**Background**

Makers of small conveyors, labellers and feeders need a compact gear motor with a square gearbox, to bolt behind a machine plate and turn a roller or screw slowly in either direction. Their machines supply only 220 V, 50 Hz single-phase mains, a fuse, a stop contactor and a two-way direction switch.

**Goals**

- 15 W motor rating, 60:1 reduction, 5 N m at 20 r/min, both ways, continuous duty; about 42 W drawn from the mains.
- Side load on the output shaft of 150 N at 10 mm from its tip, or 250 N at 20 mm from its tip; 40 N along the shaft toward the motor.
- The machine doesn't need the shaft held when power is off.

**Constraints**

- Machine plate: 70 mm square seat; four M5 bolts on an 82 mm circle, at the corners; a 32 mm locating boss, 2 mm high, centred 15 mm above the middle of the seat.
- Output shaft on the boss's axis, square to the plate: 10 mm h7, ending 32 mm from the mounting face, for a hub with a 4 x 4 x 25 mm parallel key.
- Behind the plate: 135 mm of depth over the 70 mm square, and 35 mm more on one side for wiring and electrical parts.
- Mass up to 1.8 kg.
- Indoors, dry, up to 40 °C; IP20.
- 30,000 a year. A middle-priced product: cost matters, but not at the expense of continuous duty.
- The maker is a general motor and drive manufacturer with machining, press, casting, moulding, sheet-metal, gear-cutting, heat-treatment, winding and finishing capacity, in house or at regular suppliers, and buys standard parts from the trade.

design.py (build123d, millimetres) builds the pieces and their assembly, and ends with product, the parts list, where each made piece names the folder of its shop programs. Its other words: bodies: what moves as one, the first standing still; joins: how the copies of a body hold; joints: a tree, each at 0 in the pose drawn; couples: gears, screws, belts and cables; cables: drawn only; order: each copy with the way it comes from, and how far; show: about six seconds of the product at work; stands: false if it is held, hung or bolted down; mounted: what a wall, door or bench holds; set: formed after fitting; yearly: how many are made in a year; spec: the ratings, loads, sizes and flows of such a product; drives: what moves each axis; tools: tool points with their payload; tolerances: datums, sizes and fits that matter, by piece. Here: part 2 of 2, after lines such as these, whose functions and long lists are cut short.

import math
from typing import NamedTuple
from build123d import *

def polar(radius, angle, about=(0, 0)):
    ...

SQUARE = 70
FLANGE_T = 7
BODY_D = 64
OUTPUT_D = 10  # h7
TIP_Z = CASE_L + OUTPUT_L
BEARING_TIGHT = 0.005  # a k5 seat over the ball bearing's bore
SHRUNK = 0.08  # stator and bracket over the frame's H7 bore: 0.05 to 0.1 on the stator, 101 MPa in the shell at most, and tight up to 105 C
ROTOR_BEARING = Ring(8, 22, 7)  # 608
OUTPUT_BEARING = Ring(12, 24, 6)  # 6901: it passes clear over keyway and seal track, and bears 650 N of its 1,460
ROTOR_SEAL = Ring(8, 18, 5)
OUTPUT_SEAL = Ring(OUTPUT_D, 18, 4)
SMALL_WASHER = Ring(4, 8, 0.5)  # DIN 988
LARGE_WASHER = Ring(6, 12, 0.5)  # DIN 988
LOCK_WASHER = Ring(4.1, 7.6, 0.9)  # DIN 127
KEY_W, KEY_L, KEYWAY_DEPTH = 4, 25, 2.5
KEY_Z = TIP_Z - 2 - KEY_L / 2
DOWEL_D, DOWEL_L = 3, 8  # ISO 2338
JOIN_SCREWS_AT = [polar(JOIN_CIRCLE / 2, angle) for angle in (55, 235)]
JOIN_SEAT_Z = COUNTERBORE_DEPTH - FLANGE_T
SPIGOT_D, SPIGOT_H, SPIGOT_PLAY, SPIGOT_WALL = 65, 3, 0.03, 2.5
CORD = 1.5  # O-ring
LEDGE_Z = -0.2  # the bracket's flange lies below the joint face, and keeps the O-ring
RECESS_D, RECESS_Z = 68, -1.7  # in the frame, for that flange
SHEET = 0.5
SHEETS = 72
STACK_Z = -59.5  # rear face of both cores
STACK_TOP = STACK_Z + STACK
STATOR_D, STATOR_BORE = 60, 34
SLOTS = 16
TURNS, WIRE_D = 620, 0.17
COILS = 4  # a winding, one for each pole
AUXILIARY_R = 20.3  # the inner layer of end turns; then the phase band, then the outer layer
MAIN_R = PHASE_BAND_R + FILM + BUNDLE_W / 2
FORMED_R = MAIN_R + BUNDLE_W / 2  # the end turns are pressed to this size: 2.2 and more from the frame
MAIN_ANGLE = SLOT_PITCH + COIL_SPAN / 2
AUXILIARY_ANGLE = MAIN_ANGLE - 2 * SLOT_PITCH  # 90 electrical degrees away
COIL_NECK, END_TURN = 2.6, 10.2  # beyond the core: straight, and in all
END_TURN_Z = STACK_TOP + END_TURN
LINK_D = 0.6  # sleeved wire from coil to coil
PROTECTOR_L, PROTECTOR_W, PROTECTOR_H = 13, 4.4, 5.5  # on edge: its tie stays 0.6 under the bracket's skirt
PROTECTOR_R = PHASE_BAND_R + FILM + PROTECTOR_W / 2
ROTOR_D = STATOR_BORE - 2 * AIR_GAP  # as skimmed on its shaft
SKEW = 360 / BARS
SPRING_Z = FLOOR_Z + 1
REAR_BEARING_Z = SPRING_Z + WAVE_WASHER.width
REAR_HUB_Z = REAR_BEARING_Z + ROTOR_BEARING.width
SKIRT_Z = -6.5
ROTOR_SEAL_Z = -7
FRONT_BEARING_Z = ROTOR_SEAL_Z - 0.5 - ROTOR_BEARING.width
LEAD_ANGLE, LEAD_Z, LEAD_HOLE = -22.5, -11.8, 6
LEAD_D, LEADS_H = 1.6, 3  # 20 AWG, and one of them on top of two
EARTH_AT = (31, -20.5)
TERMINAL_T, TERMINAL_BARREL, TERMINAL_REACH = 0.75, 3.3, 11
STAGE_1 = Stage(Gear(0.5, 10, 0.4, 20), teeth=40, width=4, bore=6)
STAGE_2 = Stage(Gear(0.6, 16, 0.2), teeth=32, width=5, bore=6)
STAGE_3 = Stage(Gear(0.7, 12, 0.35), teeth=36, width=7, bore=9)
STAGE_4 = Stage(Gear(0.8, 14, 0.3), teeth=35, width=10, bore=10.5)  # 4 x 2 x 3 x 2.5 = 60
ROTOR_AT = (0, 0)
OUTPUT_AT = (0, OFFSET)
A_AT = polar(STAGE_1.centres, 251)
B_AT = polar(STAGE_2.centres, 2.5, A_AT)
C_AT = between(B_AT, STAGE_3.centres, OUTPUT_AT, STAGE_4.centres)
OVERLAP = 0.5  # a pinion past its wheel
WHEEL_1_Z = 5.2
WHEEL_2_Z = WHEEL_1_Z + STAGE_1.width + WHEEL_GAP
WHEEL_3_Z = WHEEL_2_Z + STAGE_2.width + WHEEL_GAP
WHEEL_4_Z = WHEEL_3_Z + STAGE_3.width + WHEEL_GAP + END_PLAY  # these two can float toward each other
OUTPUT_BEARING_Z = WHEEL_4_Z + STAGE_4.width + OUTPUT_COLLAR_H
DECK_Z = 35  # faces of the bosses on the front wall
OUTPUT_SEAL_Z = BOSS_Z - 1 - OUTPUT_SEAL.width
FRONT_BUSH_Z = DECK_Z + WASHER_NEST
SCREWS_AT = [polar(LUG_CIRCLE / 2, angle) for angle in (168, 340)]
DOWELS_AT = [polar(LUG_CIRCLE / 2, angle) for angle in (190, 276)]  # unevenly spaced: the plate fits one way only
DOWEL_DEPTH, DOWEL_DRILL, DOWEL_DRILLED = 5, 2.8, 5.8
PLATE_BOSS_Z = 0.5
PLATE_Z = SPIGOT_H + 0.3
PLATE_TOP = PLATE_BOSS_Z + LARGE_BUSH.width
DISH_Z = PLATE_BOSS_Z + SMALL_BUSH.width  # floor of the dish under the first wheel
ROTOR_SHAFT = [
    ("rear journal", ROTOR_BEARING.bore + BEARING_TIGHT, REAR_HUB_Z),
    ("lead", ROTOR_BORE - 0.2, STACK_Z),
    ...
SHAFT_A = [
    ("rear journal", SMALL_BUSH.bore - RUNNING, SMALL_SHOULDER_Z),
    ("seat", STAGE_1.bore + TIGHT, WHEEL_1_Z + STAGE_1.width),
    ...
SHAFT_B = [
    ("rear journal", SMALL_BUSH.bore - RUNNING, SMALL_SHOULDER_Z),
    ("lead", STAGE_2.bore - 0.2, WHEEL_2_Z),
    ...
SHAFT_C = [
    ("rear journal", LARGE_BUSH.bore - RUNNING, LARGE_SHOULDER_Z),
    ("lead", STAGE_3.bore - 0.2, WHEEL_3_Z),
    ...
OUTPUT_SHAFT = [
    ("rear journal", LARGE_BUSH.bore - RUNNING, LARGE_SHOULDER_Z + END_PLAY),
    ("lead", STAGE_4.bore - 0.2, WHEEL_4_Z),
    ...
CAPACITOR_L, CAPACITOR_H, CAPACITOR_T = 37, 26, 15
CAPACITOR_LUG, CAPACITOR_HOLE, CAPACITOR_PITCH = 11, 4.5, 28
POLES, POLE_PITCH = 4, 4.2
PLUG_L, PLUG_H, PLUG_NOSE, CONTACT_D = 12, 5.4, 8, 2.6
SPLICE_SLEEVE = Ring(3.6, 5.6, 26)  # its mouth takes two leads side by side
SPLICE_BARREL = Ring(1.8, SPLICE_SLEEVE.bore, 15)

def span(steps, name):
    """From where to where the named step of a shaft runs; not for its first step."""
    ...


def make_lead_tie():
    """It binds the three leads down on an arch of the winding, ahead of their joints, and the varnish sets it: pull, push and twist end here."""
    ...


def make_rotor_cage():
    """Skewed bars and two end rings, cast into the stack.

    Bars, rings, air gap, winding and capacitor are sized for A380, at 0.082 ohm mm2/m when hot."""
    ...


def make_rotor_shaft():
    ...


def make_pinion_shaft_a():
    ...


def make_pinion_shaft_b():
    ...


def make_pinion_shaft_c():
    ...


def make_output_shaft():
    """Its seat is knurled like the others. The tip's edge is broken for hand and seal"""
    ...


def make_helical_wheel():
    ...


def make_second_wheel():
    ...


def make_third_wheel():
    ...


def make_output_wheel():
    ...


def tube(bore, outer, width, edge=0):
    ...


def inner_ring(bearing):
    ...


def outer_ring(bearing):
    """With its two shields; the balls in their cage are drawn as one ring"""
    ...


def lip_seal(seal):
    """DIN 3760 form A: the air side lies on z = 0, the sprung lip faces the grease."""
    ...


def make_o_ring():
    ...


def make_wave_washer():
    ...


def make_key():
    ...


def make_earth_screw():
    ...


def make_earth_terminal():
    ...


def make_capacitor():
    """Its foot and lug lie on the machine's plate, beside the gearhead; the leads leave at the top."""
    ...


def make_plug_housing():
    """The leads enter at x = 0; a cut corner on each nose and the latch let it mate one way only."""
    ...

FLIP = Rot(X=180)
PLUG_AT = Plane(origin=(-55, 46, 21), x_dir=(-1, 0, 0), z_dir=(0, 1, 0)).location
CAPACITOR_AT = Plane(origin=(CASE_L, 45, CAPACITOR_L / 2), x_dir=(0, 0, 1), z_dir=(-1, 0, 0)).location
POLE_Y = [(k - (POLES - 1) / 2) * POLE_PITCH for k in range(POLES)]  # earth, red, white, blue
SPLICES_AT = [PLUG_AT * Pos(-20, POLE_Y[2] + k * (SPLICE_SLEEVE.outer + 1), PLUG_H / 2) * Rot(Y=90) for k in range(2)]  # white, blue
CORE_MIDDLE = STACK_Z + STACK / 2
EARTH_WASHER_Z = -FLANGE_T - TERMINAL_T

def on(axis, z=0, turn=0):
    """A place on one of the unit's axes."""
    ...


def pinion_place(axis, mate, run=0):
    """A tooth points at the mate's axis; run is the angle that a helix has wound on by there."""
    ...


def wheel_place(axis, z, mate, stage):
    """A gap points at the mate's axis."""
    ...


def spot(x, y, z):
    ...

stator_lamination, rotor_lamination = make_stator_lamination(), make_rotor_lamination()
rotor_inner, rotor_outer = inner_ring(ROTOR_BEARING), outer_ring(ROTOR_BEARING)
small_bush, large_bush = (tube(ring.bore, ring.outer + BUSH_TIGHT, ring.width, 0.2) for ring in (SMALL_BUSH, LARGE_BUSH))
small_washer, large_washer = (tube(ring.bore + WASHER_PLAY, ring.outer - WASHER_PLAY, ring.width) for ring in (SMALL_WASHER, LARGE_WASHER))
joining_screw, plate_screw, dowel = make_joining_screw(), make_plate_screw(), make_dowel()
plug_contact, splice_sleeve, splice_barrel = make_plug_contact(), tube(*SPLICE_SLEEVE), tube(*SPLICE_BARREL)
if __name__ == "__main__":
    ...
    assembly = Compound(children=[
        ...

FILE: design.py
        on(ROTOR_AT, STACK_TOP, AUXILIARY_ANGLE) * make_lead_tie(),  # Lead tie-1
        pinion_place(ROTOR_AT, A_AT, STAGE_1.pinion.twist(OVERLAP)) * make_rotor_shaft(),  # Rotor shaft-1
        *[on(ROTOR_AT, STACK_Z + k * SHEET, (k + 0.5) * SKEW / SHEETS) * rotor_lamination for k in range(SHEETS)],  # Rotor lamination
        on(ROTOR_AT, STACK_Z) * make_rotor_cage(),  # Rotor cage-1
        *[on(ROTOR_AT, z) * rotor_inner for z in (REAR_BEARING_Z, FRONT_BEARING_Z)],  # Rotor bearing inner ring
        *[on(ROTOR_AT, z) * rotor_outer for z in (REAR_BEARING_Z, FRONT_BEARING_Z)],  # Rotor bearing outer ring
        on(ROTOR_AT, SPRING_Z) * make_wave_washer(),  # Wave washer-1
        on(ROTOR_AT, ROTOR_SEAL_Z) * lip_seal(ROTOR_SEAL),  # Rotor shaft seal-1
        on(ROTOR_AT, LEDGE_Z + CORD / 2) * make_o_ring(),  # O-ring-1
        pinion_place(A_AT, B_AT) * make_pinion_shaft_a(),  # Pinion shaft A-1
        pinion_place(B_AT, C_AT) * make_pinion_shaft_b(),  # Pinion shaft B-1
        pinion_place(C_AT, OUTPUT_AT) * make_pinion_shaft_c(),  # Pinion shaft C-1
        wheel_place(A_AT, WHEEL_1_Z, ROTOR_AT, STAGE_1) * make_helical_wheel(),  # Helical wheel-1
        wheel_place(B_AT, WHEEL_2_Z, A_AT, STAGE_2) * make_second_wheel(),  # Second wheel-1
        wheel_place(C_AT, WHEEL_3_Z, B_AT, STAGE_3) * make_third_wheel(),  # Third wheel-1
        wheel_place(OUTPUT_AT, WHEEL_4_Z, C_AT, STAGE_4) * make_output_wheel(),  # Output wheel-1
        on(OUTPUT_AT) * make_output_shaft(),  # Output shaft-1
        on(OUTPUT_AT, KEY_Z) * Pos(X=OUTPUT_D / 2 - KEYWAY_DEPTH) * make_key(),  # Key-1
        on(OUTPUT_AT, OUTPUT_BEARING_Z) * inner_ring(OUTPUT_BEARING),  # Output bearing inner ring-1
        on(OUTPUT_AT, OUTPUT_BEARING_Z) * outer_ring(OUTPUT_BEARING),  # Output bearing outer ring-1
        on(OUTPUT_AT, OUTPUT_SEAL_Z + OUTPUT_SEAL.width) * FLIP * lip_seal(OUTPUT_SEAL),  # Output shaft seal-1
        *[on(at, z) * small_bush for z in (FRONT_BUSH_Z, PLATE_BOSS_Z) for at in (A_AT, B_AT)],  # Small bush
        *[on(at, z) * large_bush for at, z in ((C_AT, FRONT_BUSH_Z), (C_AT, PLATE_BOSS_Z), (OUTPUT_AT, PLATE_BOSS_Z))],  # Large bush
        *[on(at, z) * small_washer for z in (FRONT_BUSH_Z - SMALL_WASHER.width, DISH_Z) for at in (A_AT, B_AT)],  # Small thrust washer
        *[on(at, z) * large_washer for at, z in ((C_AT, FRONT_BUSH_Z - LARGE_WASHER.width), (C_AT, PLATE_TOP), (OUTPUT_AT, PLATE_TOP))],  # Large thrust washer
        *[on(at, PLATE_TOP + DOWEL_DEPTH - DOWEL_L) * dowel for at in DOWELS_AT],  # Dowel
        *[on(at, PLATE_Z) * FLIP * plate_screw for at in SCREWS_AT],  # Plate screw, thread lock
        *[on(at, JOIN_SEAT_Z) * FLIP * joining_screw for at in JOIN_SCREWS_AT],  # Joining screw, thread lock
        on(EARTH_AT, -FLANGE_T) * FLIP * make_earth_terminal(),  # Earth terminal-1
        on(EARTH_AT, EARTH_WASHER_Z) * FLIP * tube(*LOCK_WASHER),  # Earth lock washer-1
        on(EARTH_AT, EARTH_WASHER_Z - LOCK_WASHER.width) * FLIP * make_earth_screw(),  # Earth screw-1
        CAPACITOR_AT * make_capacitor(),  # Run capacitor-1
        PLUG_AT * make_plug_housing(),  # Plug housing-1
        *[PLUG_AT * Pos(0, y, PLUG_H / 2) * Rot(Y=90) * plug_contact for y in POLE_Y],  # Plug contact
        *[place * Pos(Z=-SPLICE_SLEEVE.width / 2) * splice_sleeve for place in SPLICES_AT],  # Splice sleeve
        *[place * Pos(Z=-SPLICE_BARREL.width / 2) * splice_barrel for place in SPLICES_AT],  # Splice barrel
    ])


# ================================================================ the product
FORWARD, BACK = [1, 0, 0], [-1, 0, 0]
PAINT = "#bebeb4 paint"
K5_SMALL, K5_LARGE = [-0.004, 0.002], [-0.004, 0.004]  # the limits of k5 about the seats as drawn, to 10 and over 10 across
PLUG = "keyed plug, 4 poles at 4.2 mm, 600 V 9 A, with crimp contacts"
SPLICE = "insulated crimp butt splice, 0.5-1.5 mm2, 600 V"
COIL = f"enamelled copper wire {WIRE_D} mm class F, {TURNS} turns, for a 220 V 15 W motor winding"


def copies(name, count, first=1):
    return [f"{name}-{k}" for k in range(first, first + count)]


def made(folder, material, finish):
    return {"folder": folder, "material": material, "finish": finish}


def bought(name, material, finish, grams, **more):
    return {"bought": name, "material": material, "finish": finish, "grams": grams, **more}


def put(names, way=None, travel=None, **how):
    return {"put": [names] if isinstance(names, str) else names, **({"from": way, "travel": travel} if way else {}), **how}


def band(steps, name, limits):
    """The limits of size of a shaft's ground step."""
    size = next(size for step, size, _ in steps if step == name)
    return {"at": [-size / 2, 0, sum(span(steps, name)) / 2], "size": limits}


def knurled(steps):
    """The crests are ground in one holding with the journals."""
    return band(steps, "seat", [-0.005, 0.005])


def hinge(name, axis, z):
    return {"name": name, "type": "hinge", "on": "frame", "moves": name, "at": spot(*axis, z), "axis": FORWARD}


def cable(d, colour, *through):
    return {"d": d, "finish": f"{colour} plastic", "through": [["frame", *point] for point in through]}


def round_motor(radius, angle, z, out=0, along=0, up=0):
    """A point of a wire by its place round the rotor's axis, heading outward, along the circle and up Z."""
    way = Vector(out, along, up).rotate(Axis.Z, angle).normalized()
    return [spot(*polar(radius, angle), z), [way.Z, way.X, way.Y]]


def led_in(place):
    """One of the three leads, by its place in their bundle: in through the grommet, over the end turns and under the lead tie."""
    side, up = polar(LEAD_D / math.sqrt(3), place)
    grommet = [[list((on(ROTOR_AT, LEAD_Z, LEAD_ANGLE) * Pos(x, side, up)).position), [-v for v in OUTWARD]] for x in (BODY_D / 2 + 4, FORMED_R + 1.5)]
    level = END_TURN_Z + LEADS_H - LEAD_D / 2 - LEAD_D / math.sqrt(3) + up
    return [*grommet, round_motor(AUXILIARY_R + side + 1, AUXILIARY_ANGLE - 20, level + 1.3, out=-0.6, along=1), round_motor(AUXILIARY_R + side, AUXILIARY_ANGLE, level, along=1)]


def at_plug(pole):
    return [list((PLUG_AT * Pos(0, POLE_Y[pole], PLUG_H / 2)).position), FORWARD]


def at_splice(k, end, side=0):
    """The mouth of a splice's barrel: end is 1 toward the plug and -1 away from it, where two leads lie side by side."""
    return [list((SPLICES_AT[k] * Pos(side * LEAD_D / 2, 0, end * SPLICE_BARREL.width / 2)).position), FORWARD]


def at_capacitor(side):
    return [list((CAPACITOR_AT * Pos(side * CAPACITOR_PITCH / 2, 0, CAPACITOR_H)).position), FORWARD]


def at_protector(side):
    place = on(ROTOR_AT, END_TURN_Z + PROTECTOR_H / 2, MAIN_ANGLE) * Pos(PROTECTOR_R, side * PROTECTOR_L / 2)
    return [list(place.position), round_motor(MAIN_R, MAIN_ANGLE, 0, along=1)[1]]


def coil_link(radius, angle):
    """From the coil at that angle to the next, on the rear end turns and under their lacing."""
    z, step = STACK_Z - END_TURN, 360 / COILS
    return cable(LINK_D, "amber", round_motor(radius, angle + 12, z, along=1, up=-0.1), round_motor(radius, angle + step / 2, z - LINK_D / 2, along=1),
                 round_motor(radius, angle + step - 12, z, along=1, up=0.1))


STATOR_SHEETS, ROTOR_SHEETS = copies("Stator lamination", SHEETS), copies("Rotor lamination", SHEETS)
LINERS, WEDGES, LACING = copies("Slot liner", SLOTS), copies("Slot wedge", SLOTS), copies("Lacing cord", SLOTS)
PHASE_BANDS = copies("Phase band", 2)
MAINS, AUXILIARIES = copies("Main coil", COILS), copies("Auxiliary coil", COILS)
COIL_IN_SLOT = [(AUXILIARIES[(k + 1) // 4 % COILS] if k % 4 in (2, 3) else MAINS[(k - 1) // 4 % COILS]) for k in range(SLOTS)]
OUTWARD = [0, *polar(1, LEAD_ANGLE)]

product = {
    "name": "70 mm square AC induction gear motor, 15 W, 60:1",
    "yearly": 30000,
    "pieces": {
        "Motor frame": {**made("motor_frame", "aluminium A380", PAINT), "inside": "aluminium", "set": True},
        "Front bracket": made("front_bracket", "aluminium A380", "aluminium"),
        "Gear case": {**made("gear_case", "aluminium A380", PAINT), "inside": "aluminium"},
        "Bearing plate": made("bearing_plate", "aluminium A380", "aluminium"),
        "Stator lamination": made("stator_lamination", "electrical steel M400-50A", "steel"),
        "Rotor lamination": made("rotor_lamination", "electrical steel M400-50A", "steel"),
        "Rotor cage": made("rotor_cage", "aluminium A380", "aluminium"),
        "Slot liner": made("slot_liner", "PET", "white plastic"),
        "Slot wedge": made("slot_wedge", "PET", "white plastic"),
        "Phase band": made("phase_band", "PET", "white plastic"),
        "Rotor shaft": made("rotor_shaft", "alloy steel 42CrMo4", "steel"),
        "Pinion shaft A": made("pinion_shaft_a", "case-hardening steel 16MnCr5", "steel"),
        "Pinion shaft B": made("pinion_shaft_b", "case-hardening steel 16MnCr5", "steel"),
        "Pinion shaft C": made("pinion_shaft_c", "case-hardening steel 16MnCr5", "steel"),
        "Helical wheel": made("helical_wheel", "case-hardening steel 16MnCr5", "steel"),
        "Second wheel": made("second_wheel", "case-hardening steel 16MnCr5", "steel"),
        "Third wheel": made("third_wheel", "case-hardening steel 16MnCr5", "steel"),
        "Output wheel": made("output_wheel", "case-hardening steel 16MnCr5", "steel"),
        "Output shaft": made("output_shaft", "steel C45", "bright steel"),
        "Main coil": bought(COIL, "copper", "copper", 19.5),
        "Auxiliary coil": bought(COIL, "copper", "copper", 18.5),
        "Winding tape": bought("polyester electrical tape 8 mm wide, class B, four turns", "PET", "yellow plastic", 0.45),
        # One cord runs round each end of the winding; its turns are drawn as separate loops
        "Lacing cord": bought("polyester lacing cord 0.7 mm", "polyester cord", "white fabric", 0.02),
        "Protector tie": bought("polyester lacing cord 0.7 mm, one turn", "polyester cord", "white fabric", 0.02),
        "Thermal protector": bought("self-holding bimetal thermal cut-out with PTC heater, opens at 120 C, 250 V 2 A, sleeved, 13 x 5.5 x 4.4 at most", "steel", "white plastic", 2),
        "Grommet": bought("rubber grommet for a 6 mm hole, 6 x 4, 2 mm panel", "rubber", "black rubber", 0.3),
        "Lead tie": bought("polyester lacing cord 0.7 mm, two turns round the leads and an end turn", "polyester cord", "white fabric", 0.05),
        "Rotor bearing inner ring": {"bought": "BEARING 608"},
        "Rotor bearing outer ring": {"bought": "BEARING 608"},
        "Output bearing inner ring": {"bought": "BEARING 6901"},
        "Output bearing outer ring": {"bought": "BEARING 6901"},
        "Wave washer": bought("wave spring washer for bearing 608, 21.6 x 17.8 x 0.3, 30 N", "spring steel", "bright steel", 0.28, flexible=True),
        "Rotor shaft seal": bought("rotary shaft seal 8 x 18 x 5, type A, fkm", "rubber FKM", "black rubber", 2.2),
        "Output shaft seal": bought("rotary shaft seal 10 x 18 x 4, type A, nbr", "rubber NBR", "black rubber", 1.6),
        "O-ring": bought("O-ring 63 x 1.5 NBR, stretched into its groove", "rubber NBR", "black rubber", 0.45),
        "Small bush": bought("sintered bronze bush 4 x 8 x 4", "sintered bronze SINT-A50, oil-soaked", "bronze, brass-coloured", 1.0),
        "Large bush": bought("sintered bronze bush 6 x 10 x 6", "sintered bronze SINT-A50, oil-soaked", "bronze, brass-coloured", 2.0),
        "Small thrust washer": bought("shim ring 4 x 8 x 0.5, steel, DIN 988", "steel strip, cold rolled", "steel", 0.15),
        "Large thrust washer": bought("shim ring 6 x 12 x 0.5, steel, DIN 988", "steel strip, cold rolled", "steel", 0.33),
        "Key": bought("parallel key DIN6885 A 4 x 4 x 25, steel C45", "steel C45", "bright steel", 3.1),
        "Dowel": {"bought": "ISO2338 3x8"},
        "Plate screw, thread lock": {"bought": "ISO10642 M3x10"},
        "Joining screw, thread lock": {"bought": "ISO4762 M3x10"},
        "Earth screw": {"bought": "ISO7045 M4x8"},
        "Earth lock washer": bought("spring lock washer M4, DIN 127 B, 4.1 x 7.6 x 0.9", "spring steel", "zinc steel", 0.2),
        "Earth terminal": bought("crimp ring terminal M4, 0.5-1.5 mm2", "copper, tinned", "tin", 0.56),
        "Run capacitor": bought("motor run capacitor 1.5 uF 450 V, 37 x 26 x 15, leads", "abs filled with film and resin", "black plastic", 20),
        "Plug housing": bought(PLUG, "PA6 V0", "white plastic", 1.6),
        "Plug contact": bought(PLUG, "brass, tinned", "tin", 0.2),
        "Splice sleeve": bought(SPLICE, "PA6", "red plastic", 0.4),
        "Splice barrel": bought(SPLICE, "copper, tinned", "tin", 0.9),
    },
    "bodies": {
        "frame": ["Motor frame-1"],
        "rotor": ["Rotor shaft-1", "Rotor cage-1", *ROTOR_SHEETS, *copies("Rotor bearing inner ring", 2)],
        "shaft A": ["Pinion shaft A-1", "Helical wheel-1"],
        "shaft B": ["Pinion shaft B-1", "Second wheel-1"],
        "shaft C": ["Pinion shaft C-1", "Third wheel-1"],
        "output": ["Output shaft-1", "Output wheel-1", "Output bearing inner ring-1", "Key-1"],
    },
    "joins": [
        *[[sheet, "Motor frame-1", "press"] for sheet in STATOR_SHEETS],
        ["Motor frame-1", STATOR_SHEETS[-1], "stake"],
        *[[lower, upper, "press"] for lower, upper in zip(STATOR_SHEETS, STATOR_SHEETS[1:])],
        *[[liner, STATOR_SHEETS[SHEETS // 2], "glue"] for liner in LINERS],
        *[[piece, wound, "glue"] for pieces in (LINERS, WEDGES) for piece, wound in zip(pieces, COIL_IN_SLOT)],
        *[[piece, "Main coil-1", "glue"] for piece in (*PHASE_BANDS, "Winding tape-1", "Thermal protector-1")],
        *[[cord, AUXILIARIES[(k + 1) // 2 % COILS], "tie"] for k, cord in enumerate(LACING)],
        ["Protector tie-1", "Thermal protector-1", "tie"],
        ["Lead tie-1", "Auxiliary coil-1", "tie"],
        *[[sheet, "Rotor cage-1", "overmould"] for sheet in ROTOR_SHEETS],
        *[[sheet, "Rotor shaft-1", "press"] for sheet in ROTOR_SHEETS],
        *[[ring, "Rotor shaft-1", "press"] for ring in copies("Rotor bearing inner ring", 2)],
        ["Front bracket-1", "Motor frame-1", "press"],
        # The lip seals are drawn as fitted; as sold, their rubber shell is larger and their lip smaller
        ["Rotor shaft seal-1", "Front bracket-1", "press"],
        ["Output shaft seal-1", "Gear case-1", "press"],
        *[[piece, "Gear case-1", "press"] for piece in (*copies("Small bush", 2), "Large bush-1", *copies("Dowel", 2))],
        *[[bush, "Bearing plate-1", "press"] for bush in (*copies("Small bush", 2, 3), *copies("Large bush", 2, 2))],
        ["Helical wheel-1", "Pinion shaft A-1", "press"],
        ["Second wheel-1", "Pinion shaft B-1", "press"],
        ["Third wheel-1", "Pinion shaft C-1", "press"],
        ["Output wheel-1", "Output shaft-1", "press"],
        ["Output bearing inner ring-1", "Output shaft-1", "press"],
        ["Key-1", "Output shaft-1", "press"],
    ],
    "joints": [
        hinge("output", OUTPUT_AT, OUTPUT_BEARING_Z),
        hinge("shaft C", C_AT, DECK_Z),
        hinge("shaft B", B_AT, DECK_Z),
        hinge("shaft A", A_AT, DECK_Z),
        hinge("rotor", ROTOR_AT, FRONT_BEARING_Z),
    ],
    "couples": [
        {"follows": "shaft C", "drive": "output", "ratio": -STAGE_4.ratio, "between": ["Pinion shaft C-1", "Output wheel-1"]},
        {"follows": "shaft B", "drive": "shaft C", "ratio": -STAGE_3.ratio, "between": ["Pinion shaft B-1", "Third wheel-1"]},
        {"follows": "shaft A", "drive": "shaft B", "ratio": -STAGE_2.ratio, "between": ["Pinion shaft A-1", "Second wheel-1"]},
        {"follows": "rotor", "drive": "shaft A", "ratio": -STAGE_1.ratio, "between": ["Rotor shaft-1", "Helical wheel-1"]},
    ],
    # The motor's rating is 0.125 N m at 1,200 r/min, on 220 V and 1.5 uF, through 60:1 at 66%; the gearhead allows no more than that.
    "drives": [{"joint": "output", "by": ["Main coil-1", "Rotor cage-1"], "rated": 5, "peak": 5, "speed": 120, "brake": False}],
    "tools": [{"on": "Output shaft-1", "at": spot(*OUTPUT_AT, TIP_Z - 10), "payload_kg": 15}],  # 150 N across the shaft
    # One rail: 220 V, 50 Hz, 0.2 A, from the host machine, which has the fuse, the direction switch and the stop contactor.
    # Red: neutral, through the thermal protector to the star point. White: main winding; live here turns clockwise.
    # Blue: auxiliary winding; live here turns the other way. The capacitor bridges white and blue at two splices. Green: earth, to the frame.
    # Only one of white and blue is live at a time, so the capacitor's current too returns through a winding and the protector.
    # The coils of a winding lie in series, each the other way round from the last. There is no driver, brake, encoder or fan.
    "cables": [
        cable(LEAD_D, "red", at_plug(1), *led_in(90), at_protector(-1)),
        *[cable(LEAD_D, colour, at_plug(2 + k), at_splice(k, 1)) for k, colour in enumerate(("white", "blue"))],
        cable(LEAD_D, "white", at_splice(0, -1, 1), *led_in(330), *[round_motor(AUXILIARY_R, MAIN_ANGLE + turn, END_TURN_Z + 2.2, along=1) for turn in (-20, 15, 50)],
              round_motor(MAIN_R, MAIN_ANGLE + 90, END_TURN_Z, along=1, up=-0.4)),
        cable(LEAD_D, "blue", at_splice(1, -1, 1), *led_in(210), round_motor(AUXILIARY_R - 0.5, AUXILIARY_ANGLE + 18, END_TURN_Z, along=1, up=-0.3)),
        cable(LEAD_D, "green", at_plug(0), [spot(EARTH_AT[0] + TERMINAL_REACH, EARTH_AT[1], -FLANGE_T - TERMINAL_BARREL / 2), [0, -1, 0]]),
        cable(LEAD_D, "black", at_splice(0, -1, -1), [[LEAD_Z + 4, 55, 16], [1, 0, -0.5]], at_capacitor(-1)),
        cable(LEAD_D, "black", at_splice(1, -1, -1), at_capacitor(1)),
        cable(LINK_D, "amber", at_protector(1), round_motor(MAIN_R, MAIN_ANGLE + 21, END_TURN_Z, along=0.4, up=-1)),
        cable(LINK_D, "amber", at_protector(1), round_motor(AUXILIARY_R, AUXILIARY_ANGLE + 90, END_TURN_Z, along=1, up=-0.4)),
        *[coil_link(radius, angle + k * 360 / COILS) for radius, angle in ((MAIN_R, MAIN_ANGLE), (AUXILIARY_R, AUXILIARY_ANGLE)) for k in range(1, COILS)],
    ],
    "order": [
        {"group": "stator", "steps": [
            put(STATOR_SHEETS[0]),
            *[put(sheet, FORWARD, 2) for sheet in STATOR_SHEETS[1:]],
            put(LINERS, FORWARD, 42),  # once the stack's rim is ground to size, on a mandrel in its bore
            put(WEDGES, FORWARD, 42),  # the inserter pushes each in together with its coil's side, before the end turns are formed
            put(MAINS, in_place="wound"),
            put(PHASE_BANDS[0], FORWARD, 12),
            put(PHASE_BANDS[1], BACK, 12),
            put(AUXILIARIES, in_place="wound"),
            put("Winding tape-1", in_place="wound"),
            put("Thermal protector-1", FORWARD, 10),
            put([*LACING, "Protector tie-1", "Lead tie-1"], in_place="tied"),  # then dipped in varnish and baked
        ]},
        {"group": "rotor core", "steps": [
            put(ROTOR_SHEETS[0]),  # each sheet drops onto the casting arbor, with its notch on the helical key
            *[put(sheet, FORWARD, 2) for sheet in ROTOR_SHEETS[1:]],
            put("Rotor cage-1", FORWARD, 45),  # it is cast in place, through a gate on this side
        ]},
        {"group": "rotor", "steps": [
            put("Rotor shaft-1"),
            put("@rotor core", BACK, 60),  # the core is then skimmed, running on the ground journals
            put(["Rotor bearing inner ring-1", "Rotor bearing outer ring-1"], BACK, 10),
            put(["Rotor bearing inner ring-2", "Rotor bearing outer ring-2"], FORWARD, 32),
        ]},
        {"group": "bracket", "steps": [put("Front bracket-1"), put("Rotor shaft seal-1", BACK, 15)]},
        {"group": "output", "steps": [
            put("Output shaft-1"),
            put("Output wheel-1", BACK, 35),
            put(["Output bearing inner ring-1", "Output bearing outer ring-1"], FORWARD, 46),
        ]},
        {"group": "shaft C", "steps": [put("Pinion shaft C-1"), put("Third wheel-1", BACK, 25)]},
        {"group": "shaft B", "steps": [put("Pinion shaft B-1"), put("Second wheel-1", BACK, 18)]},
        {"group": "shaft A", "steps": [put("Pinion shaft A-1"), put("Helical wheel-1", BACK, 12)]},
        {"group": "plate", "steps": [put("Bearing plate-1"), put([*copies("Small bush", 2, 3), *copies("Large bush", 2, 2)], FORWARD, 10)]},
        {"group": "gearhead", "steps": [
            put("Gear case-1"),
            put("Output shaft seal-1", BACK, 50),
            put([*copies("Small bush", 2), "Large bush-1", *copies("Dowel", 2)], BACK, 45),
            put([*copies("Small thrust washer", 2), "Large thrust washer-1"], BACK, 40),  # into their nests
            put("@output", BACK, 80),  # a sleeve over the keyway guides it through the seal
            put("@shaft C", BACK, 45),
            put("@shaft B", BACK, 45),
            put("@shaft A", BACK, 45),
            put([*copies("Small thrust washer", 2, 3), *copies("Large thrust washer", 2, 2)], BACK, 10),  # over the upright journals
            put("@plate", BACK, 10),  # over one fill of lithium grease, which isn't drawn
            put(copies("Plate screw, thread lock", 2), BACK, 15),
        ]},
        put("Motor frame-1"),
        put("@stator", FORWARD, 72),  # into the frame at 125 C, with the leads fed through their hole; then staked
        put("Grommet-1", OUTWARD, 10),
        put("Wave washer-1", FORWARD, 80),
        put("@rotor", FORWARD, 80),
        put("@bracket", FORWARD, 32),  # a sleeve over the pinion guards the seal
        put("O-ring-1", FORWARD, 18),
        # The gearhead comes on with a twist, along the pinion's helix.
        put("@gearhead", FORWARD, 16, lead=360 / STAGE_1.pinion.twist(1), at=spot(*ROTOR_AT, 0)),
        put(copies("Joining screw, thread lock", 2), BACK, 15),  # 1 N m
        put("Key-1", [0, 1, 0], 6),
        put("Earth terminal-1", BACK, 5),
        put("Earth lock washer-1", BACK, 5),
        put("Earth screw-1", BACK, 12),
        put(["Plug housing-1", *copies("Plug contact", POLES)], [0, 0, 1], 20),
        put("Run capacitor-1", [0, 0, 1], 20),
        *[put([f"Splice sleeve-{k}", f"Splice barrel-{k}"], [0, 1, 0], 10) for k in (1, 2)],
    ],
    "show": [
        {"move": {"output": 360}, "seconds": 3, "steady": True},
        {"move": {"output": 360}, "seconds": 0.4},
        {"move": {"output": 0}, "seconds": 3, "steady": True},
    ],
    "tolerances": {
        "Motor frame": {"datums": [[0, SQUARE / 2 - 0.5, 0], [STATOR_D / 2, 0, CORE_MIDDLE]], "features": [
            {"at": [STATOR_D / 2, 0, CORE_MIDDLE], "size": "H7"},
            {"at": [ROTOR_BEARING.outer / 2, 0, REAR_HUB_Z - 3], "size": "H7", "position": 0.03}]},
        "Front bracket": {"features": [{"at": [(SPIGOT_D - SPIGOT_PLAY) / 2, 0, SPIGOT_H - 1], "size": [0, SPIGOT_PLAY]},
                                       {"at": [(STATOR_D + SHRUNK) / 2, 0, (RECESS_Z + SKIRT_Z) / 2], "size": [-0.01, 0.01]}]},
        "Gear case": {"features": [{"at": [SPIGOT_D / 2, 0, SPIGOT_H], "size": "H7", "position": 0.04}]},
        "Stator lamination": {"features": [{"at": [(STATOR_D + SHRUNK) / 2, 0, SHEET / 2], "size": [0, 0.02]}]},
        "Rotor lamination": {"features": [{"at": [ROTOR_D / 2, 0, SHEET / 2], "size": [-0.015, 0.015]}]},
        "Rotor shaft": {"features": [
            *[{"at": [(ROTOR_BEARING.bore + BEARING_TIGHT) / 2, 0, z + ROTOR_BEARING.width / 2], "size": K5_SMALL} for z in (REAR_BEARING_Z, FRONT_BEARING_Z)],
            knurled(ROTOR_SHAFT)]},
        "Pinion shaft A": {"features": [knurled(SHAFT_A)]},
        "Pinion shaft B": {"features": [knurled(SHAFT_B)]},
        "Pinion shaft C": {"features": [knurled(SHAFT_C)]},
        "Output shaft": {"features": [knurled(OUTPUT_SHAFT), band(OUTPUT_SHAFT, "bearing journal", K5_LARGE), band(OUTPUT_SHAFT, "front journal", "h7")]},
    },
    "stands": False,
    "mounted": ["Gear case-1", "Run capacitor-1"],
    "spec": {
        "grams": 1620,
        "volts": 220,
        "watts": 42,
        "ip": 20,
        "rpm": 1200,
        "mates": [["Gear case-1", "PCD 82"]],
        "loads": [
            {"joint": "output", "newton_metres": 5},
            {"on": "Output shaft-1", "newtons": 150, "way": [0, 0, -1], "at": spot(*OUTPUT_AT, TIP_Z - 10)},
            {"on": "Output shaft-1", "newtons": 250, "way": [0, 0, -1], "at": spot(*OUTPUT_AT, TIP_Z - 20)},
            {"on": "Output shaft-1", "newtons": 40, "way": BACK, "at": spot(*OUTPUT_AT, TIP_Z)},
        ],
    },
}
